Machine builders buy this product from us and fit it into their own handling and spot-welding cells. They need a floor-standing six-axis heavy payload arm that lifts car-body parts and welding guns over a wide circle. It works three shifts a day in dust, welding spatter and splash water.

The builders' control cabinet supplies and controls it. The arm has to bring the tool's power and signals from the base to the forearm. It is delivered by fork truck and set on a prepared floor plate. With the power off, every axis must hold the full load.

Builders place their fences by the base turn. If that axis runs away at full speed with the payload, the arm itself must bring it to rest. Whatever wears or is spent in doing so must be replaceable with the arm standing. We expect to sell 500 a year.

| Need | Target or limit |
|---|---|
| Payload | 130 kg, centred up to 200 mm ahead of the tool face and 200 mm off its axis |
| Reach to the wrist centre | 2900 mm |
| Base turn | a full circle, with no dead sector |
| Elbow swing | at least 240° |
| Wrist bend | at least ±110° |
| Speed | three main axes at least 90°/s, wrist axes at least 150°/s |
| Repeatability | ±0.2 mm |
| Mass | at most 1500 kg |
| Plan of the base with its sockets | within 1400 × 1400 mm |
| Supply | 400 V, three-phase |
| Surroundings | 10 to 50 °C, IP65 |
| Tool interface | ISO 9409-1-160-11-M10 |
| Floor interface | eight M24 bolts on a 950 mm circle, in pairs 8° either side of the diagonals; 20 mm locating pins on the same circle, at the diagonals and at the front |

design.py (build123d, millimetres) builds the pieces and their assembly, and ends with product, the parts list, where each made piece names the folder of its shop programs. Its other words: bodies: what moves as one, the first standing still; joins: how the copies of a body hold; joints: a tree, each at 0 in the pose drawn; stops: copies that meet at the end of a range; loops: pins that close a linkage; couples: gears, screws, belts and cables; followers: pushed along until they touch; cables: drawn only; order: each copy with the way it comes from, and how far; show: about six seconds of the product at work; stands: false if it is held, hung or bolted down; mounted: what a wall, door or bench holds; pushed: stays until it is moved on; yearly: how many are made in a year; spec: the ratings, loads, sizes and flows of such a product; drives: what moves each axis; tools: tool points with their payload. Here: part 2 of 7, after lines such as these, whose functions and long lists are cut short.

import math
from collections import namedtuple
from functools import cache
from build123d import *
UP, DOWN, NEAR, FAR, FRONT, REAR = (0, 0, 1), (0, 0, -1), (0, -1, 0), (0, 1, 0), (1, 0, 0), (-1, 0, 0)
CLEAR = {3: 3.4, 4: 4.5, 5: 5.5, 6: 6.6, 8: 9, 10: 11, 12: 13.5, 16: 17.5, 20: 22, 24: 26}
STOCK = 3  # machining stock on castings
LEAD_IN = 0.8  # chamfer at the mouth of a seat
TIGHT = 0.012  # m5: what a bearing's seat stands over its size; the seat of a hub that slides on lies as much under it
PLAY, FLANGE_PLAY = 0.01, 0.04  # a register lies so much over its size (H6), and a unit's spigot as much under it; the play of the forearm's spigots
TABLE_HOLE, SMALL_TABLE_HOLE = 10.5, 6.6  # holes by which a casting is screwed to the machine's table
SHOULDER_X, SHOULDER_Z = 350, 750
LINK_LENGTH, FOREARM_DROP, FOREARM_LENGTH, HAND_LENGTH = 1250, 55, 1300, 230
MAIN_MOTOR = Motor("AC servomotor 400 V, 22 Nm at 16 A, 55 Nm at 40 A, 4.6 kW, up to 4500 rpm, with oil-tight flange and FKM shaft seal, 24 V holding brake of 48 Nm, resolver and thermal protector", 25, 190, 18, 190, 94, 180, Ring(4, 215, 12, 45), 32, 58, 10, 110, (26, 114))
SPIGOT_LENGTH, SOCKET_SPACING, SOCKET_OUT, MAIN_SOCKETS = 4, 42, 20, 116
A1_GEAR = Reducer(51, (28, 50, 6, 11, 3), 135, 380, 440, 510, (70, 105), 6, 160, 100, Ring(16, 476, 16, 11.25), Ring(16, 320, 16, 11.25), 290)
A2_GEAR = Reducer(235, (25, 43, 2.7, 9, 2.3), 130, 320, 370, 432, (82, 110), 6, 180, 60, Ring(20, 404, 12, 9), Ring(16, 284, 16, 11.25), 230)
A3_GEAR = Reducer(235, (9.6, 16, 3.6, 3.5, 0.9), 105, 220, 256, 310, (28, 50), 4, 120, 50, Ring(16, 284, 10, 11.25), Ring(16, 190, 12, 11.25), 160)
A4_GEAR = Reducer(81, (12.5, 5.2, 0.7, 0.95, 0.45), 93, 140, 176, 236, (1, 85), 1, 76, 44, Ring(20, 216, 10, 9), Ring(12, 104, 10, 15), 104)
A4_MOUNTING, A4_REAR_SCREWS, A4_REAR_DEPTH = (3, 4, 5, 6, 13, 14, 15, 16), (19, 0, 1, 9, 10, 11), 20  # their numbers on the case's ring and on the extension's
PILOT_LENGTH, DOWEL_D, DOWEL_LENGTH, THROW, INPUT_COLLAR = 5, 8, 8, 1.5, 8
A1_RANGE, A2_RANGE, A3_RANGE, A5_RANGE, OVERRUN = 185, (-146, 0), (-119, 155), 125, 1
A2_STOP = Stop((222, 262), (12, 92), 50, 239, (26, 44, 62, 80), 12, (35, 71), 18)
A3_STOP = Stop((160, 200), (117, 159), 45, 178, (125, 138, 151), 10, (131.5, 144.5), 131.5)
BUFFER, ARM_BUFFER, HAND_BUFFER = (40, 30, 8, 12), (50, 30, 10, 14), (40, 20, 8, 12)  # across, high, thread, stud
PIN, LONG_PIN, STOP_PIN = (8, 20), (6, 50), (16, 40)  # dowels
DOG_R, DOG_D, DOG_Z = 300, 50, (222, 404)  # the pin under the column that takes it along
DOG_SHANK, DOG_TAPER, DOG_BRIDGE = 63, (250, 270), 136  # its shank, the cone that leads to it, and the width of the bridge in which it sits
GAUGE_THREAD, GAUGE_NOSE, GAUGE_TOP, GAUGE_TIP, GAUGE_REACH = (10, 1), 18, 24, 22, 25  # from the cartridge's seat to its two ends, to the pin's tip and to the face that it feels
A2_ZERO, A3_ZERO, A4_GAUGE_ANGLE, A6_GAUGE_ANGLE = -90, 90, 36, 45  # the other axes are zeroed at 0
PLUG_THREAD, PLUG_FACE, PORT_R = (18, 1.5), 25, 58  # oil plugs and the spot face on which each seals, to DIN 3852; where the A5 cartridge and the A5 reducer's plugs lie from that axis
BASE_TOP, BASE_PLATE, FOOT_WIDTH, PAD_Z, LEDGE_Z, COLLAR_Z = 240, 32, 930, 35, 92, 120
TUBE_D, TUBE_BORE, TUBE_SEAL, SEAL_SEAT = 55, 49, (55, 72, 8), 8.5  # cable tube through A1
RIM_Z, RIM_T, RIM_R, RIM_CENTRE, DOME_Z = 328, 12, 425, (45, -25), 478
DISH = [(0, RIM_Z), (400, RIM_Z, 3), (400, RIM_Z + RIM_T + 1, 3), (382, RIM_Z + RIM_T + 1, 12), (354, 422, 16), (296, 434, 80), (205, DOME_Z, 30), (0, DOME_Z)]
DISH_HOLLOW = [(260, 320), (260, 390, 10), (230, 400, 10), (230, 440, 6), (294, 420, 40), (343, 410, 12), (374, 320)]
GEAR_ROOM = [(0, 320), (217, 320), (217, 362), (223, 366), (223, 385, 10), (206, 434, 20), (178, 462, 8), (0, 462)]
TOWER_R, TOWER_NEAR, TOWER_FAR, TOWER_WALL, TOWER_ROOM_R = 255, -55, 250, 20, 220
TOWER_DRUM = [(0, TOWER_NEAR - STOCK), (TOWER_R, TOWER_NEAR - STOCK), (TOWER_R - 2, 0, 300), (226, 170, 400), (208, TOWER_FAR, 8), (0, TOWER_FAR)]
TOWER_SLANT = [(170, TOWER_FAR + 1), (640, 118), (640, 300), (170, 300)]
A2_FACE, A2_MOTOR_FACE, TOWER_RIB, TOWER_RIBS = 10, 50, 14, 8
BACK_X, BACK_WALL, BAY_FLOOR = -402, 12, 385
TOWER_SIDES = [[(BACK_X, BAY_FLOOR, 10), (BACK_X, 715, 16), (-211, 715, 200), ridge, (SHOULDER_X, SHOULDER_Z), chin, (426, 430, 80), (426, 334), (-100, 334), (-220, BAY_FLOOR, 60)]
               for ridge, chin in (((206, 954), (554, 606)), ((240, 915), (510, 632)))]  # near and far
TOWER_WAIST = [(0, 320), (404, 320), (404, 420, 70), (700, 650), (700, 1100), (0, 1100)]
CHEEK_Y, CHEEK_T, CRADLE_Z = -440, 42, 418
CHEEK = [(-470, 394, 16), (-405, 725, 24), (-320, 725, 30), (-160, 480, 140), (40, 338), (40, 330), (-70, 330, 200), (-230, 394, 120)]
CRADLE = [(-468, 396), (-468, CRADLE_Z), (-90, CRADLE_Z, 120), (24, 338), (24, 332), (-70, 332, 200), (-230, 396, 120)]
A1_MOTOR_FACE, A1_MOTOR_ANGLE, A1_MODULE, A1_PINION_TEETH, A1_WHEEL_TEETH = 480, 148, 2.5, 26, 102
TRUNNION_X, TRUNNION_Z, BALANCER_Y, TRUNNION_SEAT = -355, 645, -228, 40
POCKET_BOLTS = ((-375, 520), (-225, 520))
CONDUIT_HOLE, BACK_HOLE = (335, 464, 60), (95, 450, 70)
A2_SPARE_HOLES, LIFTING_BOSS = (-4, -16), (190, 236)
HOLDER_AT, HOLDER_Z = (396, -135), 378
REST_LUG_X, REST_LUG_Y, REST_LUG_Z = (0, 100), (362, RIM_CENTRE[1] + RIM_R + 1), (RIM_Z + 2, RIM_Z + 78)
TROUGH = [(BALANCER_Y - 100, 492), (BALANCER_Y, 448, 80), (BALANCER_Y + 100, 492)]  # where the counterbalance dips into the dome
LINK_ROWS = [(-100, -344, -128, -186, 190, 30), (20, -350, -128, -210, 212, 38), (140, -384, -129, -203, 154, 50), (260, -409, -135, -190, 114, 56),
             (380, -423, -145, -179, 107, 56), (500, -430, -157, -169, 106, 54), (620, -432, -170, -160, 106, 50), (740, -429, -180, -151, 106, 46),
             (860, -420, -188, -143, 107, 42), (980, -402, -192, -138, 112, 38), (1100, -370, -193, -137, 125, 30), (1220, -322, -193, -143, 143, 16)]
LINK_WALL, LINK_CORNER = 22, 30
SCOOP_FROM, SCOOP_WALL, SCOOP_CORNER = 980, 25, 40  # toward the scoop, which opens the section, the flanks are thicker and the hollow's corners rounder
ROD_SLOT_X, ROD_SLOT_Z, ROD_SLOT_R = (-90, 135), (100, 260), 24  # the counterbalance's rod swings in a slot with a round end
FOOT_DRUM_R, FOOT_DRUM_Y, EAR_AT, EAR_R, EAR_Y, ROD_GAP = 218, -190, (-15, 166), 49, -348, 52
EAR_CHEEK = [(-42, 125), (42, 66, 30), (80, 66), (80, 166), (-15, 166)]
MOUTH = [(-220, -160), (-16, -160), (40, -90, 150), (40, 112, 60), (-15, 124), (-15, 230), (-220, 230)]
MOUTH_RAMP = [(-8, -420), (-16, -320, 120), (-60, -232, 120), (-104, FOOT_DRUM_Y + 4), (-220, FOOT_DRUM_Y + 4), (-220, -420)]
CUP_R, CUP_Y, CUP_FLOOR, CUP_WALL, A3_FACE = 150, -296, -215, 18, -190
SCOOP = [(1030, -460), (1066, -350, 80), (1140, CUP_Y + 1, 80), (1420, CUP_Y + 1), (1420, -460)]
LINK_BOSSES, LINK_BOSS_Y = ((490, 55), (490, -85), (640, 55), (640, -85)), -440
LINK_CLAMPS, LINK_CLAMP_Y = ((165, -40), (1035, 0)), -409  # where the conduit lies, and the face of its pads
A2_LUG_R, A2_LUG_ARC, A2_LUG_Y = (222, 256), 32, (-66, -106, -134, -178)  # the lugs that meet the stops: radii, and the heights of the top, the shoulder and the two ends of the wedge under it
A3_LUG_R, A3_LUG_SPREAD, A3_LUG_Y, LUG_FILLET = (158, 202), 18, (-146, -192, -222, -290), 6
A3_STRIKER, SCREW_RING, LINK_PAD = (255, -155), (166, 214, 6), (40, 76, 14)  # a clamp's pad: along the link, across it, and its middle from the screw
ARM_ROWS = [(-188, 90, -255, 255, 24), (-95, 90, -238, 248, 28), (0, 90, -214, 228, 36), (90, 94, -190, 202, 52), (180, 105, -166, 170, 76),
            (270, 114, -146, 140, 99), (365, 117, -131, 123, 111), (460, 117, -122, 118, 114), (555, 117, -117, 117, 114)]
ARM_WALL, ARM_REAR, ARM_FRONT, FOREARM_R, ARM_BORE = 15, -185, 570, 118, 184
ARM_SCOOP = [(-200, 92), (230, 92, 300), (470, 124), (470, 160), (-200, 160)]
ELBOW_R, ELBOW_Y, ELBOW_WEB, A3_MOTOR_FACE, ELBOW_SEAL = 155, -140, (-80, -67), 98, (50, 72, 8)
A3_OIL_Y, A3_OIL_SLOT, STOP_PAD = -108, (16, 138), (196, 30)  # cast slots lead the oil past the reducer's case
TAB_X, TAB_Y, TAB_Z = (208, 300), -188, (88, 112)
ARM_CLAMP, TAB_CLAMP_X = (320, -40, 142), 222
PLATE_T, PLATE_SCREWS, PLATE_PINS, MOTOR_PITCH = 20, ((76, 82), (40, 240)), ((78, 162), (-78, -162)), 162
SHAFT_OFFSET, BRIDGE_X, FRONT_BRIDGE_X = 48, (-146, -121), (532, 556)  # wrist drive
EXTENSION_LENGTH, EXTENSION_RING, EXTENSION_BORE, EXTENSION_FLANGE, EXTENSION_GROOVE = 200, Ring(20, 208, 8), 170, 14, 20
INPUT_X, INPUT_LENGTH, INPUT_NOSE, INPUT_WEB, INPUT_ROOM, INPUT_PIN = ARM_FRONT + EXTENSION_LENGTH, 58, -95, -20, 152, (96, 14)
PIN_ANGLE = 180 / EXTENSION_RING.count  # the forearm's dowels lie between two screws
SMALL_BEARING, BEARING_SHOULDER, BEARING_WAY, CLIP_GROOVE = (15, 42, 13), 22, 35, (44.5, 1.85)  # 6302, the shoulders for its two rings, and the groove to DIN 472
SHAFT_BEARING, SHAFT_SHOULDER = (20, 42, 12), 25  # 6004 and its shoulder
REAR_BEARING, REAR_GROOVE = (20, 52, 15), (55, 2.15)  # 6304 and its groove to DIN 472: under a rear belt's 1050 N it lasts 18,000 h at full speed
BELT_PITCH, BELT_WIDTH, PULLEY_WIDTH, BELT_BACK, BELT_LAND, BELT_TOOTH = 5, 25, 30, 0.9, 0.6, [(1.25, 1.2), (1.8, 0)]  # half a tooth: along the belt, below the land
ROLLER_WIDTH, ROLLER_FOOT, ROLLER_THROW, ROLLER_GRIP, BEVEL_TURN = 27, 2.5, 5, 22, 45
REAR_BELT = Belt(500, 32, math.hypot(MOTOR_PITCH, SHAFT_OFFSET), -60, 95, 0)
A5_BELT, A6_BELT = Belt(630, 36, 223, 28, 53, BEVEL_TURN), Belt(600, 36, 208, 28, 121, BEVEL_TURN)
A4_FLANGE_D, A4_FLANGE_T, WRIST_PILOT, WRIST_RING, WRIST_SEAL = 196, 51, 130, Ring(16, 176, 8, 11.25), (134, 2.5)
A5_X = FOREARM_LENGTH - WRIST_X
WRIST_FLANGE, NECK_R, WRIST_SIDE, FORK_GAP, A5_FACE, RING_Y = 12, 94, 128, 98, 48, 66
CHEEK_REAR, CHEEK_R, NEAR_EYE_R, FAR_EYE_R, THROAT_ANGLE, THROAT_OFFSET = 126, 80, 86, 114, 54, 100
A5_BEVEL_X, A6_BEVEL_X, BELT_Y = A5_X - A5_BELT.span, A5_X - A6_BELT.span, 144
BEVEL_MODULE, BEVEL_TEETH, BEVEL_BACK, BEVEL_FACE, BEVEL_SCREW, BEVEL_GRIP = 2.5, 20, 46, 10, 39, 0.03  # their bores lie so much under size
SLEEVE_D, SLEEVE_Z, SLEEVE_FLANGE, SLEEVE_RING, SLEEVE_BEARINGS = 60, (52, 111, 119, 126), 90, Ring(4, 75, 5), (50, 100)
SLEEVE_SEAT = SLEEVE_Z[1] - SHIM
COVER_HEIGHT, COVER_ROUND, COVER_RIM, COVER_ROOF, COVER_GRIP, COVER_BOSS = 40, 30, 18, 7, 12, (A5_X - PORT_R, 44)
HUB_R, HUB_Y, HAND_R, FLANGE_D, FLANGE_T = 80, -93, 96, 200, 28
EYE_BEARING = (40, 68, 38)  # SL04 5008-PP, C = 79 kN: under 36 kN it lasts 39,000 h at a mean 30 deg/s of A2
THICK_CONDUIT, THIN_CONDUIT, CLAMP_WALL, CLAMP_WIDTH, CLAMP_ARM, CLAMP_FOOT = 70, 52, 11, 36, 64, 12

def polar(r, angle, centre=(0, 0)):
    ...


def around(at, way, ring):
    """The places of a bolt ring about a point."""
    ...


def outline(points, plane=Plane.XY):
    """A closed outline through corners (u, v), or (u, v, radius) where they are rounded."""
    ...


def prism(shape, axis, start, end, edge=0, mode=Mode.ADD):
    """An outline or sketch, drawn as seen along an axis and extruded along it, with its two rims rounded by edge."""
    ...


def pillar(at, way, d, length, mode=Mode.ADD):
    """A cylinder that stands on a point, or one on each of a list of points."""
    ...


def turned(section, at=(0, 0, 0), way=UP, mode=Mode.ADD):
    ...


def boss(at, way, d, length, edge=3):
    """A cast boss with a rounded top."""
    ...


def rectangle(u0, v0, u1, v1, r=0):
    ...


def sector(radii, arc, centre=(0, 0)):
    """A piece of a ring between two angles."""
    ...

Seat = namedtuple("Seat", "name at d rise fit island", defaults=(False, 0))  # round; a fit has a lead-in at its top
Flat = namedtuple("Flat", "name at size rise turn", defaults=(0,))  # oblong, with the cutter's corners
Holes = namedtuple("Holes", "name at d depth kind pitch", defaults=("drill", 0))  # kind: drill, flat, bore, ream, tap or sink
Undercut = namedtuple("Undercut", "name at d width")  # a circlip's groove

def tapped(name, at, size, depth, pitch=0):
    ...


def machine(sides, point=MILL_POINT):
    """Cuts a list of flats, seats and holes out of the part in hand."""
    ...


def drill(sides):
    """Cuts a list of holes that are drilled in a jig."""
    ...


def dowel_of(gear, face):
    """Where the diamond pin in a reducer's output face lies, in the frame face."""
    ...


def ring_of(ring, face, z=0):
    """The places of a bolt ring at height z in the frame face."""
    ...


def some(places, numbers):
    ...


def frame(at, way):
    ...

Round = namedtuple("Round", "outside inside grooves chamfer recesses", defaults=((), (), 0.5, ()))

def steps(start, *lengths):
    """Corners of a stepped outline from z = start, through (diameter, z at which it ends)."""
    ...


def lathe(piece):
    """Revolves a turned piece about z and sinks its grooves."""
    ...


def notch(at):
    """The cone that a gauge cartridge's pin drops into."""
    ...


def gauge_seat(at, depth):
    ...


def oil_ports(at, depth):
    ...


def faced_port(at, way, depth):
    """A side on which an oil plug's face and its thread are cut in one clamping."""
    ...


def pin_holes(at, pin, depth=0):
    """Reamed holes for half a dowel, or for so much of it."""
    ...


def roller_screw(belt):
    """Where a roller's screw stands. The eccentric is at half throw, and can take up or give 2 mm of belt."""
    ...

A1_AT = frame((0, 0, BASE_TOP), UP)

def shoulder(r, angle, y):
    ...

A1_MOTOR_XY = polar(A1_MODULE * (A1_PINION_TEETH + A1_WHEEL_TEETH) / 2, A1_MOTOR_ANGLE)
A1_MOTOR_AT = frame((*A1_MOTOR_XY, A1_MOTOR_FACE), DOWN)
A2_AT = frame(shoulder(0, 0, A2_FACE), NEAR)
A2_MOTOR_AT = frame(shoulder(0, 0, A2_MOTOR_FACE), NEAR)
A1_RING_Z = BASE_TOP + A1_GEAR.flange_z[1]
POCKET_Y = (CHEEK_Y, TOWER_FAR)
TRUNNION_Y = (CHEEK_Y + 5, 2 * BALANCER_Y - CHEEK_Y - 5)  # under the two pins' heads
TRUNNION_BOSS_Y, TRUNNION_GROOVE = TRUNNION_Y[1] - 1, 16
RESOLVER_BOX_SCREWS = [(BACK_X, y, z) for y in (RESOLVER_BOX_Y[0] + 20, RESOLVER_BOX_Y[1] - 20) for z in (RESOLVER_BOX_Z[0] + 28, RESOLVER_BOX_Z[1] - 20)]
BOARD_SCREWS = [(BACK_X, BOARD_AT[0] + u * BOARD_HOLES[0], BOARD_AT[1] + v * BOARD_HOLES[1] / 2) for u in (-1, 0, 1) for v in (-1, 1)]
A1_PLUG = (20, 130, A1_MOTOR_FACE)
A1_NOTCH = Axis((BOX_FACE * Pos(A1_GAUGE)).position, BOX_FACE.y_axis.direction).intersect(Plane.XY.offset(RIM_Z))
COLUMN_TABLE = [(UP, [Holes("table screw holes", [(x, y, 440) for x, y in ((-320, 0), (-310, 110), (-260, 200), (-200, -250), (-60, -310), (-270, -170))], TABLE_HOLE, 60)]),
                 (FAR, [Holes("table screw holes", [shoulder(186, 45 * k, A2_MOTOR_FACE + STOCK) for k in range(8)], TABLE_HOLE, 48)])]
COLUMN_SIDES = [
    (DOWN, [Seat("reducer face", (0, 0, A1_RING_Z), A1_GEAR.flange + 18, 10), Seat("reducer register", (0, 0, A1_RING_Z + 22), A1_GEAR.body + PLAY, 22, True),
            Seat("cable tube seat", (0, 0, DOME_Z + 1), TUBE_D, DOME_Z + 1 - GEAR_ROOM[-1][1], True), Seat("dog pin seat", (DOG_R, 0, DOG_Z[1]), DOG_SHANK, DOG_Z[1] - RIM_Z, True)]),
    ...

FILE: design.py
TRUNNION_LOCKS = [(TRUNNION_X, TRUNNION_Y[0] + TRUNNION_GROOVE, 725), (TRUNNION_X, TRUNNION_Y[1] - TRUNNION_GROOVE, 715)]
COLUMN_JIG = [(DOWN, [tapped("A1 reducer screws", ring_of(A1_GEAR.case_ring, A1_AT, A1_GEAR.flange_z[1]), 16, 30), *notch(A1_NOTCH)]),
              (NEAR, [Holes("A2 reducer screws", ring_of(A2_GEAR.output_ring, A2_AT), CLEAR[16], 45),
                      Holes("dowel", dowel_of(A2_GEAR, A2_AT), DOWEL_D, DOWEL_LENGTH + 2, "ream"),
                      tapped("stop screws", [shoulder(A2_STOP.screw_r, a, TOWER_NEAR) for a in A2_STOP.screws + A2_SPARE_HOLES], A2_STOP.size, 24),
                      pin_holes([shoulder(A2_STOP.screw_r, a, TOWER_NEAR) for a in A2_STOP.dowels], STOP_PIN),
                      tapped("fork pocket bolts", [(x, POCKET_Y[0], z) for x, z in POCKET_BOLTS], 20, CHEEK_T + 6),
                      Holes("trunnion seats, in line", [(TRUNNION_X, TRUNNION_Y[0], TRUNNION_Z)], TRUNNION_SEAT, TRUNNION_Y[1] - TRUNNION_Y[0], "ream")]),
              (FAR, [tapped("A2 motor screws", ring_of(MAIN_MOTOR.ring, A2_MOTOR_AT), 12, 22), tapped("fork pocket bolts", [(x, POCKET_Y[1], z) for x, z in POCKET_BOLTS], 20, 32)]),
              (REAR, [tapped("resolver box", RESOLVER_BOX_SCREWS, 5, 14), tapped("resolver board", BOARD_SCREWS, 4, 14)]),
              (UP, [tapped("A1 motor screws", ring_of(MAIN_MOTOR.ring, A1_MOTOR_AT), 12, 22),
                    *[Holes("way to the trunnion's set screw", [at], 9, at[2] - TRUNNION_Z - TRUNNION_SEAT) for at in TRUNNION_LOCKS],
                    tapped("trunnion set screws", [(x, y, TRUNNION_Z + TRUNNION_SEAT) for x, y, _ in TRUNNION_LOCKS], 8, 23),
                    tapped("conduit holder", [(*HOLDER_AT, HOLDER_Z)], 10, 22), oil_ports([A1_PLUG], 21), tapped("lifting eye", [shoulder(LIFTING_BOSS[1], 90, LIFTING_BOSS[0])], 16, 22)])]


def column_casting():
    near, bay = TOWER_NEAR - STOCK, (TOWER_NEAR - STOCK + TOWER_WALL, TOWER_FAR - TOWER_WALL)
    with BuildPart() as waist:  # what lies outside the tower's waist, toward the front
        prism(rectangle(0, -100, 800, 300), "z", 325, 700)
        turned(TOWER_WAIST, mode=Mode.SUBTRACT)
    with BuildPart() as room:  # the bay between the two side walls
        prism([(BACK_X + BACK_WALL, BAY_FLOOR + 18, 8), (BACK_X + BACK_WALL, 1100), (SHOULDER_X, 1100), (SHOULDER_X, 640), (510, 610), (404, 436), (404, BAY_FLOOR + 18)], "y", *bay)
        add(waist.part.moved(Pos(-TOWER_WALL, 0, 6)), mode=Mode.SUBTRACT)
        prism([(x, y - TOWER_WALL) for x, y in TOWER_SLANT], "z", 380, 1100, mode=Mode.SUBTRACT)
    with BuildPart() as column:
        loft([outline(side, Plane.XZ.offset(-y)) for side, y in zip(TOWER_SIDES, (near, TOWER_FAR))], ruled=True)
        add(waist.part, mode=Mode.SUBTRACT)
        add(room.part, mode=Mode.SUBTRACT)
        turned(TOWER_DRUM, shoulder(0, 0, 0), FAR)
        prism(TOWER_SLANT, "z", 320, 1100, mode=Mode.SUBTRACT)
        pillar(shoulder(TOWER_R - 5, 90, 0), UP, 300, 10, Mode.SUBTRACT)  # a flat to stand on while its underside is milled
        turned(DISH)
        prism(TROUGH, "x", -140, 140, mode=Mode.SUBTRACT)
        turned([(0, 0), (RIM_R, 0, 4), (RIM_R, RIM_T, 4), (0, RIM_T)], (*RIM_CENTRE, RIM_Z))
        pillar((RIM_CENTRE[0], CHEEK_Y, RIM_Z), NEAR, 300, 20, Mode.SUBTRACT)  # a flat and a lug to lie on while the tower is milled
        prism(rectangle(REST_LUG_X[0], REST_LUG_Y[0], REST_LUG_X[1], REST_LUG_Y[1], 4), "z", *REST_LUG_Z)
        with BuildPart():  # the counterbalance's cradle and outer cheek
            prism(CRADLE, "y", CHEEK_Y + 10, near + 10)
            prism([(BACK_X, near + 20), (-470, CHEEK_Y + CHEEK_T), (-520, CHEEK_Y + CHEEK_T), (-520, near + 20)], "z", 380, 430, mode=Mode.SUBTRACT)
        prism(CHEEK, "y", CHEEK_Y, CHEEK_Y + CHEEK_T, 5)
        boss((TRUNNION_X, near + 5, TRUNNION_Z), FAR, 92, TRUNNION_BOSS_Y - near - 5)
        pillar(TRUNNION_LOCKS[1], DOWN, 24, TRUNNION_LOCKS[1][2] - TRUNNION_Z)
        pillar([(x, TOWER_FAR - 5, z) for x, z in POCKET_BOLTS], NEAR, 50, 44)
        prism(rectangle(A1_MOTOR_XY[0] - 98, A1_MOTOR_XY[1] - 98, A1_MOTOR_XY[0] + 98, A1_MOTOR_XY[1] + 98, 20), "z", 425, A1_MOTOR_FACE + STOCK)
        pillar((*A1_PLUG[:2], DOME_Z - 5), UP, 36, A1_PLUG[2] + STOCK - DOME_Z + 5)
        boss((*HOLDER_AT, RIM_Z + 5), UP, 36, HOLDER_Z - RIM_Z - 5)
        boss(shoulder(LIFTING_BOSS[1] - 24, 90, LIFTING_BOSS[0]), UP, 44, 24)
        prism(rectangle(A1_NOTCH.X - 14, A1_NOTCH.Y - 16, -380, A1_NOTCH.Y + 16, 10), "z", RIM_Z, RIM_Z + RIM_T)
        with BuildPart(mode=Mode.SUBTRACT):  # the hollow under the dish, which the dog pin's bridge spans from wall to wall
            turned(DISH_HOLLOW)
            prism(rectangle(0, -DOG_BRIDGE / 2, RIM_R, DOG_BRIDGE / 2), "z", BASE_TOP, DOME_Z, mode=Mode.SUBTRACT)
        pillar((DOG_R, 0, RIM_Z), UP, DOG_SHANK - 2 * STOCK, DOG_Z[1] + 8 - RIM_Z, Mode.SUBTRACT)
        turned(GEAR_ROOM, mode=Mode.SUBTRACT)
        pillar((0, 0, 320), UP, 530, A1_RING_Z - STOCK - 320, Mode.SUBTRACT)
        pillar((0, 0, DOME_Z), DOWN, TUBE_D - 2 * STOCK, 30, Mode.SUBTRACT)
        pillar((*A1_MOTOR_XY, 410), UP, 78, 80, Mode.SUBTRACT)  # the pinion's way in
        turned([(0, near - 1), (TOWER_ROOM_R, near - 1), (TOWER_ROOM_R, 24, 10), (178, 24, 6), (162, A2_FACE - STOCK), (0, A2_FACE - STOCK)], shoulder(0, 0, 0), FAR, Mode.SUBTRACT)
        with BuildPart(mode=Mode.SUBTRACT):  # the ribbed recess for the A2 motor
            turned([(0, A2_MOTOR_FACE + STOCK), (156, A2_MOTOR_FACE + STOCK), (168, 42, 6), (229, 42, 12), (209, 168, 380), (191, TOWER_FAR + 1), (0, TOWER_FAR + 1)], shoulder(0, 0, 0), FAR)
            rib = outline([(174, 35), (240, 35), (240, 200), (206, 200), (174, 80)], Plane.XY.offset(-TOWER_RIB / 2))
            for angle in [360 * (k + 0.5) / TOWER_RIBS for k in range(TOWER_RIBS)]:
                extrude(Pos(shoulder(0, 0, 0)) * Rot(0, angle, 0) * rib, amount=TOWER_RIB, dir=Vector(UP).rotate(Axis.Y, angle), mode=Mode.SUBTRACT)
        pillar(shoulder(195, 180, A2_MOTOR_FACE + MAIN_SOCKETS), REAR, 64, 60, Mode.SUBTRACT)  # the A2 motor's cables
        pillar(shoulder(0, 0, 0), FAR, A2_GEAR.pilot - 2 * STOCK, 60, Mode.SUBTRACT)
        pillar((CONDUIT_HOLE[0], near - 5, CONDUIT_HOLE[1]), FAR, CONDUIT_HOLE[2], TOWER_WALL + 10, Mode.SUBTRACT)
        pillar((BACK_X - 5, *BACK_HOLE[:2]), FRONT, BACK_HOLE[2], BACK_WALL + 10, Mode.SUBTRACT)
    return column.part


def make_column():
    with BuildPart() as column:
        add(column_casting())
        machine(COLUMN_SIDES)
        drill(COLUMN_TABLE + COLUMN_JIG)
    return column.part


# ---------------------------------------------------------------- Link arm
def on_link(r, angle, y, x=0):
    u, z = polar(r, angle, (x, 0))
    return u, y, z


A2_CASE_Y = A2_FACE - A2_GEAR.flange_z[1]
A2_ON_LINK = frame((0, A2_FACE, 0), NEAR)
A3_ON_LINK = frame((LINK_LENGTH, A3_FACE, 0), FAR)
PIN_HEAD, PIN_SEAT_Y, PIN_END_Y = 56, EAR_Y + 24, -180
LINK_CLAMP_SCREWS = [(x, LINK_CLAMP_Y, z - CLAMP_ARM) for x, z in LINK_CLAMPS]
A2_PLUGS = [(x, FOOT_DRUM_Y - 4, z) for x, z in ((-110, -60), (-125, 85))]
A2_GAUGE = on_link(sum(A2_STOP.radii) / 2, A2_STOP.notch + A2_ZERO, TOWER_NEAR - A2_STOP.thickness - GAUGE_REACH)
A3_GAUGE = on_link(sum(A3_STOP.radii) / 2, A3_STOP.notch - A3_ZERO, ELBOW_Y - A3_STOP.thickness - GAUGE_REACH, LINK_LENGTH)
# Where each end of a stop lies, seen from the link arm, when its buffer is met, and the side to which the buffer points
A2_STRUCK = [(A2_STOP.arc[0] + A2_RANGE[0] - OVERRUN, -1), (A2_STOP.arc[1] + A2_RANGE[1] + OVERRUN, 1)]
A3_STRUCK = [(A3_STOP.arc[0] - A3_RANGE[1] - OVERRUN, -1), (A3_STOP.arc[1] - A3_RANGE[0] + OVERRUN, 1)]
LINK_SIDES = [
    (FAR, [Seat("A2 flange face", (0, A2_CASE_Y, 0), 2 * FOOT_DRUM_R + 4, STOCK + 1),
           Seat("A2 register", (0, A2_CASE_Y - 24, 0), A2_GEAR.body + PLAY, 24, True),
           Seat("A3 face", (LINK_LENGTH, A3_FACE, 0), 2 * CUP_R + 4, STOCK + 1),
           Seat("A3 pilot", (LINK_LENGTH, A3_FACE - 6, 0), A3_GEAR.pilot + PLAY, 6, True)]),
    (NEAR, [*[Seat("oil plug face", at, 44, STOCK + 1) for at in A2_PLUGS],
            *[Flat("clamp pad", (x, y, z + LINK_PAD[2]), (LINK_PAD[0] + 8, LINK_PAD[1] + 8), STOCK + 1) for x, y, z in LINK_CLAMP_SCREWS],
            Seat("pin head", (EAR_AT[0], PIN_SEAT_Y, EAR_AT[1]), PIN_HEAD + 4, 34),
            Seat("A3 screw face", (LINK_LENGTH, CUP_FLOOR, 0), A3_GEAR.output_ring.pcd + 28, STOCK + 1)])]
LINK_TABLE = [(NEAR, [tapped("holes for extra loads", [(x, LINK_BOSS_Y, z) for x, z in LINK_BOSSES], 8, 48)]),
              (FAR, [Holes("table screw holes", [(x, -150, z) for x, z in LINK_BOSSES], TABLE_HOLE, 56)])]
PIN_SEATS = Holes("pin seats, in line", [(EAR_AT[0], PIN_SEAT_Y, EAR_AT[1])], EYE_BEARING[0], PIN_END_Y - PIN_SEAT_Y, "ream")
LINK_JIG = [(NEAR, [PIN_SEATS, tapped("pin screw", [(EAR_AT[0], PIN_END_Y + 1, EAR_AT[1])], 12, 33),
                    tapped("clamp screws", LINK_CLAMP_SCREWS, 10, 22), oil_ports(A2_PLUGS, 24)]),
            (FAR, [tapped("A2 screws", ring_of(A2_GEAR.case_ring, A2_ON_LINK, A2_GEAR.flange_z[1]), 12, 37),
                   Holes("A3 screws", ring_of(A3_GEAR.output_ring, A3_ON_LINK), CLEAR[12], A3_FACE - CUP_FLOOR + 1),
                   Holes("dowel", dowel_of(A3_GEAR, A3_ON_LINK), DOWEL_D, DOWEL_LENGTH + 2, "ream"),
                   *[gauge_seat((x, y + GAUGE_NOSE, z), GAUGE_NOSE + 2) for x, y, z in (A2_GAUGE, A3_GAUGE)]])]


def struck_face(angle, side, radii, centre=(0, 0)):
    """The two corners of a lug's face, which lies flat on a stop's buffer."""
    return [polar(side * BUFFER[1], angle + 90, polar(r, angle, centre)) for r in radii]


def wedge(corners, toe, heights):
    """What carries a lug: a block of this outline between two heights, which then runs out to its toe in the wall."""
    loft([outline(shape, Plane.XZ.offset(-y)) for shape, y in zip((corners, corners, toe), heights)], ruled=True)


def a2_lug(angle, side):
    """A lug on the foot that meets the stop on the column."""
    top, *heights = A2_LUG_Y
    face, back = struck_face(angle, side, A2_LUG_R), [polar(r, angle + side * A2_LUG_ARC) for r in A2_LUG_R[::-1]]
    root = lambda r: [polar(r, angle + side * turn) for turn in (A2_LUG_ARC + 10, -3)]
    with BuildPart() as lug:
        wedge([*face[1:], back[0], *root(FOOT_DRUM_R - 12)], [*[polar(FOOT_DRUM_R - 2, angle + side * turn) for turn in (15, 24)], *root(FOOT_DRUM_R - 12)], heights)
        prism(face + back, "y", heights[0], top)
        prism([*struck_face(angle, side, (FOOT_DRUM_R - 12, A2_LUG_R[1])), back[0], root(FOOT_DRUM_R - 12)[0]], "y", heights[0], A2_CASE_Y - 1)
        pillar((0, A2_CASE_Y - 1, 0), FAR, 2 * A2_LUG_R[0], top - A2_CASE_Y + 1, Mode.SUBTRACT)  # room for the reducer's flange
    return lug.part


def a3_lug():
    """The lug on the cup that both ends of the arm's stop meet."""
    (top, *heights), centre, out = A3_LUG_Y, (LINK_LENGTH, 0), LUG_FILLET + 4
    first, last = (struck_face(angle, side, A3_LUG_R, centre) for angle, side in A3_STRUCK)
    rim = [polar(side * (BUFFER[1] - out), angle + 90, polar(A3_LUG_R[1] + out, angle, centre)) for angle, side in A3_STRUCK]
    roots = [polar(CUP_R - 6, angle - side * A3_LUG_SPREAD, centre) for angle, side in A3_STRUCK[::-1]]
    with BuildPart() as lug:
        wedge(rim + roots, [polar(CUP_R - 1, angle + side * 6, centre) for angle, side in A3_STRUCK] + roots, heights)
        prism([(*corner, 4) for corner in first + last[::-1]], "y", heights[0], top)
        fillet(lug.faces().filter_by(Plane.XZ).group_by(Axis.Y)[1][0].inner_wires()[0].edges(), LUG_FILLET)
    return lug.part


def link_body(wall=0, past=0):
    """The link arm's skin, or the room so far inside it."""
    with BuildPart() as body:
        sections = []
        for k, (x, outer, inner, front, back, slant) in enumerate(LINK_ROWS):
            r = LINK_CORNER - wall * 0.75
            flank, outer_r = (SCOOP_WALL, SCOOP_CORNER) if wall and x >= SCOOP_FROM else (wall, r)
            outer, inner, front, back = outer + wall, inner - wall, front + flank, back - flank
            corners = [(inner, front, r), (inner + (outer - inner) * 0.42, front, 140 - 3 * wall), (outer, front + slant, outer_r), (outer, back - 8, outer_r), (inner, back, r)]
            sections.append(outline(corners, Plane.YZ.offset(x + past * ((k == len(LINK_ROWS) - 1) - (k == 0)))))
        loft(sections)
    return body.part


def link_casting():
    ear = (EAR_AT[0], EAR_Y, EAR_AT[1])
    with BuildPart() as link:
        add(link_body())
        prism(SCOOP, "z", -200, 200, mode=Mode.SUBTRACT)
        turned([(0, A3_FACE + STOCK), (CUP_R, A3_FACE + STOCK), (CUP_R, CUP_Y, 6), (0, CUP_Y)], (LINK_LENGTH, 0, 0), FAR)
        add(a3_lug())
        add(link_body(LINK_WALL, 2), mode=Mode.SUBTRACT)
        pillar((LINK_LENGTH, A3_FACE + STOCK, 0), NEAR, 2 * CUP_R - 20, A3_FACE - CUP_FLOOR + 2 * STOCK)
        turned([(0, CUP_FLOOR - STOCK), (CUP_R - CUP_WALL - 4, CUP_FLOOR - STOCK, 8), (CUP_R - CUP_WALL, -400), (0, -400)], (LINK_LENGTH, 0, 0), FAR, Mode.SUBTRACT)
        prism(MOUTH, "y", -460, FOOT_DRUM_Y + 4, mode=Mode.SUBTRACT)  # the conduit's way in at the foot
        prism(MOUTH_RAMP, "z", -260, -150, mode=Mode.SUBTRACT)
        turned([(0, A2_CASE_Y + STOCK), (FOOT_DRUM_R, A2_CASE_Y + STOCK), (FOOT_DRUM_R, FOOT_DRUM_Y, 14), (0, FOOT_DRUM_Y)], (0, 0, 0), FAR)
        add([a2_lug(*struck) for struck in A2_STRUCK])
        boss((ear[0], -160, ear[2]), NEAR, 2 * EAR_R, -160 - EAR_Y, 6)
        prism(EAR_CHEEK, "y", EAR_Y + 1, BALANCER_Y - ROD_GAP / 2 - 1)
        prism(rectangle(22, 40, 64, 148, 12), "y", EAR_Y + 21, BALANCER_Y - ROD_GAP / 2 - 20, mode=Mode.SUBTRACT)  # cores the cheek
        prism(rectangle(ROD_SLOT_X[0], BALANCER_Y - ROD_GAP / 2, ROD_SLOT_X[1], BALANCER_Y + ROD_GAP / 2, ROD_SLOT_R), "z", *ROD_SLOT_Z, mode=Mode.SUBTRACT)
        with BuildPart(mode=Mode.SUBTRACT):  # oil room behind the A2 reducer
            turned([(0, A2_CASE_Y + 10), (A2_GEAR.body / 2 - STOCK, A2_CASE_Y + 10), (A2_GEAR.body / 2 - STOCK, FOOT_DRUM_Y + 16, 12), (0, FOOT_DRUM_Y + 16)], (0, 0, 0), FAR)
            pillar((ear[0], -134, ear[2]), NEAR, 76, 60, Mode.SUBTRACT)
        pillar(ear, FAR, EYE_BEARING[0] - 2 * STOCK, BALANCER_Y - EAR_Y, Mode.SUBTRACT)
        for (x, y, z), centre, root in ((A2_GAUGE, 0, FOOT_DRUM_R), (A3_GAUGE, LINK_LENGTH, CUP_R)):  # ears for the gauge cartridges
            angle, r = math.degrees(math.atan2(z, x - centre)), math.hypot(x - centre, z)
            prism([(*polar(v, angle + 90, polar(u, angle, (centre, 0))), corner) for u, v, corner in ((root - 10, -24, 0), (r + 14, -12, 12), (r + 14, 12, 12), (root - 10, 24, 0))], "y", y, y + GAUGE_NOSE)
        prism([(*polar(A3_STRIKER[0] + r, A3_STRIKER[1] - turn, (LINK_LENGTH, 0)), 5) for r, turn in ((-26, 0), (26, 0), (26, 9), (-26, 11))], "y", -205, -146)
        boss([(x, -420, z) for x, z in LINK_BOSSES], NEAR, 38, -420 - LINK_BOSS_Y, 6)
        for x, y, z in LINK_CLAMP_SCREWS:
            prism(rectangle(x - LINK_PAD[0] / 2, z + LINK_PAD[2] - LINK_PAD[1] / 2, x + LINK_PAD[0] / 2, z + LINK_PAD[2] + LINK_PAD[1] / 2, 6), "y", y - STOCK, y + 37)
        pillar([(x, y - STOCK, z) for x, y, z in A2_PLUGS], FAR, 36, 12)
    return link.part


def make_link_arm():
    with BuildPart() as link:
        add(link_casting())
        machine(LINK_SIDES)
        drill(LINK_TABLE + LINK_JIG)
    return link.part


def make_a3_screw_ring():
    """Spreads the 72 kN of each A3 output screw over the aluminium"""
    bore, outside, thickness = SCREW_RING
    with BuildPart() as ring:
        turned(rectangle(bore / 2, 0, outside / 2, thickness))
        pillar(ring_of(A3_GEAR.output_ring, Pos()), UP, CLEAR[12], thickness, Mode.SUBTRACT)
    return ring.part

# ---------------------------------------------------------------- Arm
def elbow(r, angle, y):
    x, z = polar(r, angle, (0, FOREARM_DROP))
    return x, y, z


A3_ON_ARM = frame(elbow(0, 0, A3_FACE), FAR)
A3_MOTOR_AT = frame(elbow(0, 0, A3_MOTOR_FACE), NEAR)
PLATE_PIN_TURN = -math.degrees(math.atan2(PLATE_PINS[0][1], PLATE_PINS[0][0]))  # the line through both pins, seen from behind
PLATE_HOLES = [(u * y, v * z) for y, z in PLATE_SCREWS for u in (-1, 1) for v in (-1, 1)]
SHAFT_BEARING_X, FRONT_BEARING_X, PULLEY_X = BRIDGE_X[0] + 6, FRONT_BRIDGE_X[0] + 6, ARM_REAR + 5
BELT_TURN = math.degrees(math.atan2(-MOTOR_PITCH, SHAFT_OFFSET))
REAR_BELTS = [frame((PULLEY_X + PULLEY_WIDTH / 2, 0, side * MOTOR_PITCH), FRONT) * Rot(0, 0, BELT_TURN + 90 - 90 * side) for side in (-1, 1)]
REAR_ROLLERS = [belt * Pos(*roller_screw(REAR_BELT), ROLLER_WIDTH / 2 + ROLLER_FOOT) * Rot(180, 0, 0) for belt in REAR_BELTS]
ARM_PIN, GUIDE_PIN = (ARM_FRONT, *polar(EXTENSION_RING.pcd / 2, PIN_ANGLE)), polar(INPUT_PIN[0], PIN_ANGLE)
A3_BUFFER = (A3_STRIKER[0] + 14, TAB_Y + 27, TAB_Z[0])
ARM_CLAMP_SCREW = (ARM_CLAMP[0] + CLAMP_ARM, *ARM_CLAMP[1:])
TAB_CLAMP_SCREW = (TAB_CLAMP_X, TAB_Y + 27, TAB_Z[1])
A3_PLUGS = [(elbow(ELBOW_R + 7, 90 * way[2], A3_OIL_Y), way) for way in (UP, DOWN)]  # to fill and to drain
ARM_SIDES = [
    (NEAR, [Seat("A3 flange face", elbow(0, 0, ELBOW_Y), 2 * A3_STOP.radii[1] + 4, STOCK + 1),
            Seat("A3 register", elbow(0, 0, ELBOW_WEB[0]), A3_GEAR.body + PLAY, ELBOW_WEB[0] - ELBOW_Y, True),
            Seat("seal seat", elbow(0, 0, ELBOW_WEB[0] + SEAL_SEAT), ELBOW_SEAL[1], SEAL_SEAT, True),
            *[Flat("oil plug's face, by the cutter's flank", Vector(at) + Vector(way) * 12 + (0, PLUG_FACE / 2 + 2, 0), (60, 24), PLUG_FACE + 8) for at, way in A3_PLUGS],
            tapped("A3 screws", ring_of(A3_GEAR.case_ring, A3_ON_ARM, A3_GEAR.flange_z[1]), 10, 32),
            tapped("stop screws", [elbow(A3_STOP.screw_r, a, ELBOW_Y) for a in A3_STOP.screws], A3_STOP.size, 23),
            pin_holes([elbow(A3_STOP.screw_r, a, ELBOW_Y) for a in A3_STOP.dowels], STOP_PIN)]),
    (FAR, [Seat("A3 motor face", elbow(0, 0, A3_MOTOR_FACE), 264, STOCK + 1),
           Seat("A3 motor spigot", elbow(0, 0, A3_MOTOR_FACE - 6), MAIN_MOTOR.spigot + PLAY, 6, True),
           tapped("A3 motor screws", ring_of(MAIN_MOTOR.ring, A3_MOTOR_AT), 12, 21)]),
    (FRONT, [Seat("front face", (ARM_FRONT, 0, 0), 2 * FOREARM_R + 6, STOCK + 1),
             Seat("extension register", (ARM_FRONT - 8, 0, 0), ARM_BORE, 8, True),
             *[Seat("bearing seat", (FRONT_BEARING_X - 2 * bool(y), y, 0), SHAFT_BEARING[1], FRONT_BRIDGE_X[1] - FRONT_BEARING_X + 2 * bool(y), True) for y in (-SHAFT_OFFSET, 0, SHAFT_OFFSET)],
             Undercut("circlip groove", (FRONT_BEARING_X + SHAFT_BEARING[2], 0, 0), *CLIP_GROOVE),
             *[Seat("shaft way", (FRONT_BRIDGE_X[0] - 1, y, 0), BEARING_WAY, FRONT_BEARING_X - FRONT_BRIDGE_X[0] + 1) for y in (-SHAFT_OFFSET, 0, SHAFT_OFFSET)],
             tapped("extension screws", around((ARM_FRONT, 0, 0), FRONT, EXTENSION_RING), 8, 23), pin_holes([ARM_PIN], PIN)]),
    (REAR, [Flat("motor plate face", (ARM_REAR, 0, 0), (200, 530), STOCK + 1),
            *[cut for y in (-SHAFT_OFFSET, SHAFT_OFFSET) for cut in (Seat("bearing seat", (SHAFT_BEARING_X + REAR_BEARING[2], y, 0), REAR_BEARING[1], SHAFT_BEARING_X + REAR_BEARING[2] - BRIDGE_X[0], True),
                                                                   Undercut("circlip groove", (SHAFT_BEARING_X, y, 0), *REAR_GROOVE))],
            *[Seat("shaft way", (BRIDGE_X[1] + 1, y, 0), BEARING_WAY, BRIDGE_X[1] - BRIDGE_X[0] + 1) for y in (-SHAFT_OFFSET, 0, SHAFT_OFFSET)],
            *[Seat("roller face", at.position, 30, STOCK) for at in REAR_ROLLERS], tapped("roller screws", [at.position for at in REAR_ROLLERS], 6, 16),
            tapped("motor plate screws", [(ARM_REAR, y, z) for y, z in PLATE_HOLES], 8, 19), pin_holes([(ARM_REAR, y, z) for y, z in PLATE_PINS], PIN)])]
ARM_HOLES = ((-130, 90, -190), (-130, 90, 215), (60, 92, -130), (480, 117, 0))  # on each flank; stoppers close them
ARM_TABLE = [(way, [Holes("table screw holes", [(x, 120 * way[1], z) for x, _, z in ARM_HOLES], SMALL_TABLE_HOLE, 50)]) for way in (NEAR, FAR)]
ARM_JIG = [(UP, [tapped("conduit clamps", [ARM_CLAMP_SCREW], 10, 22), tapped("conduit clamp", [TAB_CLAMP_SCREW], 10, 20)]), (DOWN, [tapped("buffer", [A3_BUFFER], 10, 18)]),
           *[(way, [oil_ports([at], ELBOW_R + 11 - A3_GEAR.body / 2)]) for at, way in A3_PLUGS]]


def arm_body(wall=0, past=0):
    """The arm's skin with its two scooped flanks, or the room so far inside it."""
    with BuildPart() as body:
        loft([outline(rectangle(wall - half, low + wall, half - wall, high - wall, r - wall), Plane.YZ.offset(x + past * ((k == len(ARM_ROWS) - 1) - (k == 0))))
              for k, (x, half, low, high, r) in enumerate(ARM_ROWS)])
        for side in (-1, 1):
            prism([(x, side * (y - wall), *r) for x, y, *r in ARM_SCOOP], "z", -300, 300, mode=Mode.SUBTRACT)
    return body.part


def arm_casting():
    with BuildPart() as arm:
        add(arm_body())
        turned([(0, ELBOW_Y - STOCK), (ELBOW_R, ELBOW_Y - STOCK), (ELBOW_R, -104, 20), (ELBOW_R + 8, -84), (0, -84)], elbow(0, 0, 0), FAR)
        prism(sector((ELBOW_R - 10, STOP_PAD[0]), A3_STOP.arc, (0, FOREARM_DROP)), "y", ELBOW_Y - STOCK, ELBOW_Y + STOP_PAD[1])
        prism([(TAB_X[0] - 30, -86), (TAB_X[0], -150, 30), (TAB_X[0], TAB_Y, 10), (TAB_X[1], TAB_Y, 10), (TAB_X[1], -130, 30), (TAB_X[1] + 30, -50), (TAB_X[0], -50)], "z", *TAB_Z, 3)
        boss((*ARM_CLAMP_SCREW[:2], 80), UP, 40, ARM_CLAMP[2] - 80)
        for at, way in A3_PLUGS:
            boss(Vector(at) - Vector(way) * 22, way, 34, 22 + STOCK)
        add(arm_body(ARM_WALL, 2), mode=Mode.SUBTRACT)
        turned([(84, ARM_FRONT + STOCK), (FOREARM_R + 1, ARM_FRONT + STOCK), (FOREARM_R + 1, ARM_FRONT - 22, 3), (110, ARM_FRONT - 26), (110, ARM_FRONT - 50), (104, ARM_FRONT - 50), (84, ARM_FRONT - 28, 6)], (0, 0, 0), FRONT)
        pillar(elbow(0, 0, -88), FAR, 2 * ELBOW_R - 20, ELBOW_WEB[1] + 88)
        pillar(elbow(0, 0, ELBOW_Y - 10), FAR, A3_GEAR.body - 2 * STOCK, ELBOW_WEB[0] - STOCK - ELBOW_Y + 10, Mode.SUBTRACT)
        prism(rectangle(-A3_OIL_SLOT[0] / 2, FOREARM_DROP - A3_OIL_SLOT[1], A3_OIL_SLOT[0] / 2, FOREARM_DROP + A3_OIL_SLOT[1], 4), "y", A3_OIL_Y - 9, ELBOW_WEB[0], mode=Mode.SUBTRACT)
        pillar(elbow(0, 0, 70), FAR, 256, A3_MOTOR_FACE + STOCK - 70)
        pillar(elbow(0, 0, 60), FAR, 150, 50, Mode.SUBTRACT)
        pillar(elbow(0, 0, -90), FAR, 58, 30, Mode.SUBTRACT)
        prism(rectangle(-82, -36, 82, 36), "x", *BRIDGE_X)  # two bridges carry the drive shafts, and ears the belts' rollers
        prism(rectangle(-104, -34, 104, 34), "x", *FRONT_BRIDGE_X)
        for x, y, z in (at.position for at in REAR_ROLLERS):
            prism(rectangle(y - 16, min(0, z - 16), y + 16, max(0, z + 16), 14), "x", *BRIDGE_X)
            pillar((x - STOCK, y, z), FRONT, 24, 10)
        for start, end in (BRIDGE_X, FRONT_BRIDGE_X):
            pillar([(start, y, 0) for y in (-SHAFT_OFFSET, 0, SHAFT_OFFSET)], FRONT, BEARING_WAY - 2 * STOCK, end - start, Mode.SUBTRACT)
        pillar([(ARM_REAR - STOCK - 1, y, 0) for y in (-SHAFT_OFFSET, SHAFT_OFFSET)], FRONT, 64, PULLEY_WIDTH + 13, Mode.SUBTRACT)  # room for the pulleys
        pillar([(ARM_REAR - STOCK, y, z) for y, z in (*PLATE_HOLES, *PLATE_PINS)], FRONT, 22, 34)
    return arm.part


def make_arm():
    with BuildPart() as arm:
        add(arm_casting())
        machine(ARM_SIDES)
        drill(ARM_TABLE + ARM_JIG)
    return arm.part


# ---------------------------------------------------------------- Forearm extension and wrist input stage
GROOVE_END = EXTENSION_FLANGE + EXTENSION_GROOVE
EXTENSION = Round([(ARM_BORE - FLANGE_PLAY, -6), (ARM_BORE - FLANGE_PLAY, 0), (2 * FOREARM_R, 0), (2 * FOREARM_R, EXTENSION_FLANGE), (229, GROOVE_END), (2 * FOREARM_R, 150), (2 * FOREARM_R, EXTENSION_LENGTH)],
                  steps(-6, (EXTENSION_BORE, EXTENSION_LENGTH)), [(192, EXTENSION_FLANGE, EXTENSION_GROOVE)], LEAD_IN)
EXTENSION_JIG = [(UP, [Holes("ways for the driver", ring_of(EXTENSION_RING, Pos(), EXTENSION_LENGTH), 15.5, EXTENSION_LENGTH - GROOVE_END + 1),
                       tapped("wrist screws", some(ring_of(A4_GEAR.case_ring, Pos(), EXTENSION_LENGTH), A4_MOUNTING), A4_GEAR.case_ring.size, 31), pin_holes([(*GUIDE_PIN, EXTENSION_LENGTH)], LONG_PIN, INPUT_PIN[1])]),
                 (DOWN, [Holes("arm screws", ring_of(EXTENSION_RING, Pos()), CLEAR[8], EXTENSION_FLANGE + 1), pin_holes([(*ARM_PIN[1:], 0)], PIN, EXTENSION_FLANGE + 1)])]


def make_extension():
    with BuildPart() as extension:
        lathe(EXTENSION)
        drill(EXTENSION_JIG)
    return extension.part


# The input housing has z along the forearm, and x across it toward the outer shafts. Its nose and a long dowel guide it before the three splines meet their couplings.
PINION_BEARINGS = (INPUT_NOSE + 15, INPUT_WEB - 3 - SMALL_BEARING[2])
TUBE_BEARING, INPUT_GUIDE = INPUT_WEB - 10, EXTENSION_BORE - 0.4
INPUT_HOUSING = Round([(EXTENSION_BORE - 6, INPUT_NOSE), *steps(INPUT_NOSE + 10, (INPUT_GUIDE, -10)), *steps(-8, (EXTENSION_BORE - FLANGE_PLAY, 0), (2 * FOREARM_R, INPUT_LENGTH))],
                      [(INPUT_ROOM, INPUT_WEB), (INPUT_ROOM, 4), (A4_GEAR.body + PLAY, 20), (A4_GEAR.body + PLAY, INPUT_LENGTH)], (), LEAD_IN)
INPUT_SIDES = [
    (DOWN, [*[cut for x, z in ((-SHAFT_OFFSET, PINION_BEARINGS[1]), (0, PINION_BEARINGS[0]), (SHAFT_OFFSET, PINION_BEARINGS[1]))
              for cut in (Holes("shaft way", [(x, 0, INPUT_NOSE)], BEARING_WAY, INPUT_WEB - INPUT_NOSE + 1, "flat"),
                          Seat("bearing seat", (x, 0, z + SMALL_BEARING[2]), SMALL_BEARING[1], z + SMALL_BEARING[2] - INPUT_NOSE, True),
                          Undercut("circlip groove", (x, 0, PINION_BEARINGS[0]), *CLIP_GROOVE))]]),
    (UP, [Seat("tube bearing seat", (0, 0, TUBE_BEARING), 42 - TIGHT, INPUT_WEB - TUBE_BEARING, True)])]
INPUT_JIG = [(UP, [Holes("wrist screws", some(ring_of(A4_GEAR.case_ring, Pos(), INPUT_LENGTH), A4_MOUNTING), CLEAR[A4_GEAR.case_ring.size], INPUT_LENGTH + 1),
                   Holes("reducer screws", some(ring_of(EXTENSION_RING, Pos(), INPUT_LENGTH), A4_REAR_SCREWS), CLEAR[EXTENSION_RING.size], INPUT_LENGTH + 1)]),
             (DOWN, [pin_holes([(*GUIDE_PIN, 0)], LONG_PIN, LONG_PIN[1] - INPUT_PIN[1] + 2)])]
PORT_TURN, INPUT_POCKET = 45, (74, 34, 52)  # two cast pockets core the nose: long, wide, from the axis


def a4_ports(turn=PORT_TURN):
    """Place and way of the two oil plugs."""
    return [((*polar(FOREARM_R - STOCK, a), 36), (*polar(1, a), 0)) for a in (turn, turn - 90)]


def port_sides(turn=PORT_TURN):
    return [faced_port(at, way, 31) for at, way in a4_ports(turn)]


def input_cores():
    """Takes out what is cored in the nose: the pockets, and the three shafts' ways."""
    length, width, y = INPUT_POCKET
    with BuildSketch(Plane.XY.offset(INPUT_WEB - 14), mode=Mode.PRIVATE) as pockets:
        with Locations((0, -y), (0, y)):
            SlotOverall(length, width)
    extrude(pockets.sketch, amount=-INPUT_NOSE, dir=DOWN, mode=Mode.SUBTRACT)
    pillar([(x, 0, INPUT_WEB + 1) for x in (-SHAFT_OFFSET, 0, SHAFT_OFFSET)], DOWN, BEARING_WAY - 2 * STOCK, -INPUT_NOSE, Mode.SUBTRACT)


def make_input_housing():
    with BuildPart() as housing:
        lathe(INPUT_HOUSING)
        input_cores()
        machine(INPUT_SIDES + port_sides())
        drill(INPUT_JIG)
    return housing.part


# The A4 flange has z from the wrist body toward the reducer. It is screwed to the body from behind, and the reducer to it through its carrier
A4_FLANGE = Round(steps(-PILOT_LENGTH, (WRIST_PILOT - FLANGE_PLAY, 0), (A4_FLANGE_D, A4_FLANGE_T)), steps(-PILOT_LENGTH, (A4_GEAR.pilot + PLAY, A4_FLANGE_T)), (), LEAD_IN)
A4_FLANGE_GRIP, A4_GAUGE_Z, A4_GAUGE_WAY, WRIST_PIN = 40, 25, (*polar(1, -A4_GAUGE_ANGLE), 0), (WRIST_RING.pcd / 2, 0, 0)
A4_FLANGE_SIDES = [(UP, [Holes("screw heads", ring_of(WRIST_RING, Pos(), A4_FLANGE_T), 14.5, A4_FLANGE_T - A4_FLANGE_GRIP, "flat")]),
                   (DOWN, [Seat("O-ring groove", (0, 0, 1.9), WRIST_SEAL[0] + 6.8, 1.9, False, WRIST_SEAL[0])])]
A4_FLANGE_JIG = [(UP, [Holes("wrist screws", ring_of(WRIST_RING, Pos(), A4_FLANGE_T), CLEAR[8], A4_FLANGE_T + 1), tapped("carrier screws", ring_of(A4_GEAR.output_ring, Pos(), A4_FLANGE_T), 10, 23),
                       Holes("dowel", dowel_of(A4_GEAR, Pos(0, 0, A4_FLANGE_T)), DOWEL_D, DOWEL_LENGTH + 2, "ream")]),
                 (DOWN, [pin_holes([WRIST_PIN], PIN)]), (A4_GAUGE_WAY, notch((*polar(A4_FLANGE_D / 2, -A4_GAUGE_ANGLE), A4_GAUGE_Z)))]


def make_a4_flange():
    with BuildPart() as flange:
        lathe(A4_FLANGE)
        machine(A4_FLANGE_SIDES)
        drill(A4_FLANGE_JIG)
    return flange.part


# ---------------------------------------------------------------- Wrist body, covers, swing housing and tool flange
def keyhole(side, inset=0):
    """The outline of a side of the fork: -1 the slim one, 1 the one that holds the A5 reducer."""
    with BuildSketch() as sketch:
        if side < 0:
            with BuildLine():
                lean = math.degrees(math.asin((NEAR_EYE_R - CHEEK_R) / (A5_X - CHEEK_REAR)))
                rear = CenterArc((CHEEK_REAR, 0), CHEEK_R - inset, 90 + lean, 180 - 2 * lean)
                eye = CenterArc((A5_X, 0), NEAR_EYE_R - inset, -90 - lean, 180 + 2 * lean)
                Line(rear @ 1, eye @ 0)
                Line(eye @ 1, rear @ 0)
            make_face()
        else:
            SlotCenterPoint(((CHEEK_REAR + A5_X) / 2, 0), (A5_X, 0), 2 * (CHEEK_R - inset))
            with Locations((A5_X, 0)):
                Circle(FAR_EYE_R - inset)
            fillet([v for v in sketch.vertices() if CHEEK_REAR + 1 < v.X < A5_X - 1], 70 + inset)
    return sketch.sketch


def cover_screws(side):
    """(x, z) of the screws round a cover."""
    eye, angles = ((NEAR_EYE_R, (18, 54, 90)), (FAR_EYE_R, (18, 54, 90, 126)))[side > 0]
    flank = [(x, CHEEK_R - 8 + (side < 0) * (NEAR_EYE_R - CHEEK_R) * (x - CHEEK_REAR) / (A5_X - CHEEK_REAR)) for x in ((140, 206, 272), (140, 206))[side > 0]]
    upper = [polar(CHEEK_R - 8, a, (CHEEK_REAR, 0)) for a in (138,)] + flank + [polar(eye - 8, a, (A5_X, 0)) for a in angles]
    return [(x, z * way) for x, z in upper for way in (1, -1)]


A4_ON_WRIST = frame((0, 0, 0), REAR)
A5_ON_WRIST = frame((A5_X, A5_FACE, 0), FAR)
SLEEVES_ON_WRIST = [frame((A5_BEVEL_X, 0, 0), FAR), frame((A6_BEVEL_X, 0, 0), NEAR), frame((A5_X, 0, 0), NEAR)]
TUBE_SEAT_X = A5_BEVEL_X - BEVEL_BACK
WRIST_PLUGS = [((122, 0, way[2] * (NECK_R - 5)), way) for way in (UP, DOWN)]
A5_GAUGE, COVER_PLUG = (COVER_BOSS[0], HUB_Y - GAUGE_REACH, 0), (COVER_BOSS[0], 0, COVER_HEIGHT + 2)  # the cartridge and the A5 reducer's filler lie under the covers' plugs
WRIST_ROLLERS = [(x + roller_screw(belt)[0], roller_screw(belt)[1]) for x, belt in ((A6_BEVEL_X, A6_BELT), (A5_BEVEL_X, A5_BELT))]  # near and far
TUBE_ROOM_X = 38


def sleeve_seat(at, side):
    x = at.position.X
    return [Seat("cartridge flange", (x, side * SLEEVE_SEAT, 0), SLEEVE_FLANGE + 2, WRIST_SIDE - SLEEVE_SEAT),
            Seat("cartridge seat", (x, side * 80, 0), SLEEVE_D, SLEEVE_SEAT - 80, True),
            tapped("cartridge screws", ring_of(SLEEVE_RING, at, SLEEVE_SEAT), 5, 15)]
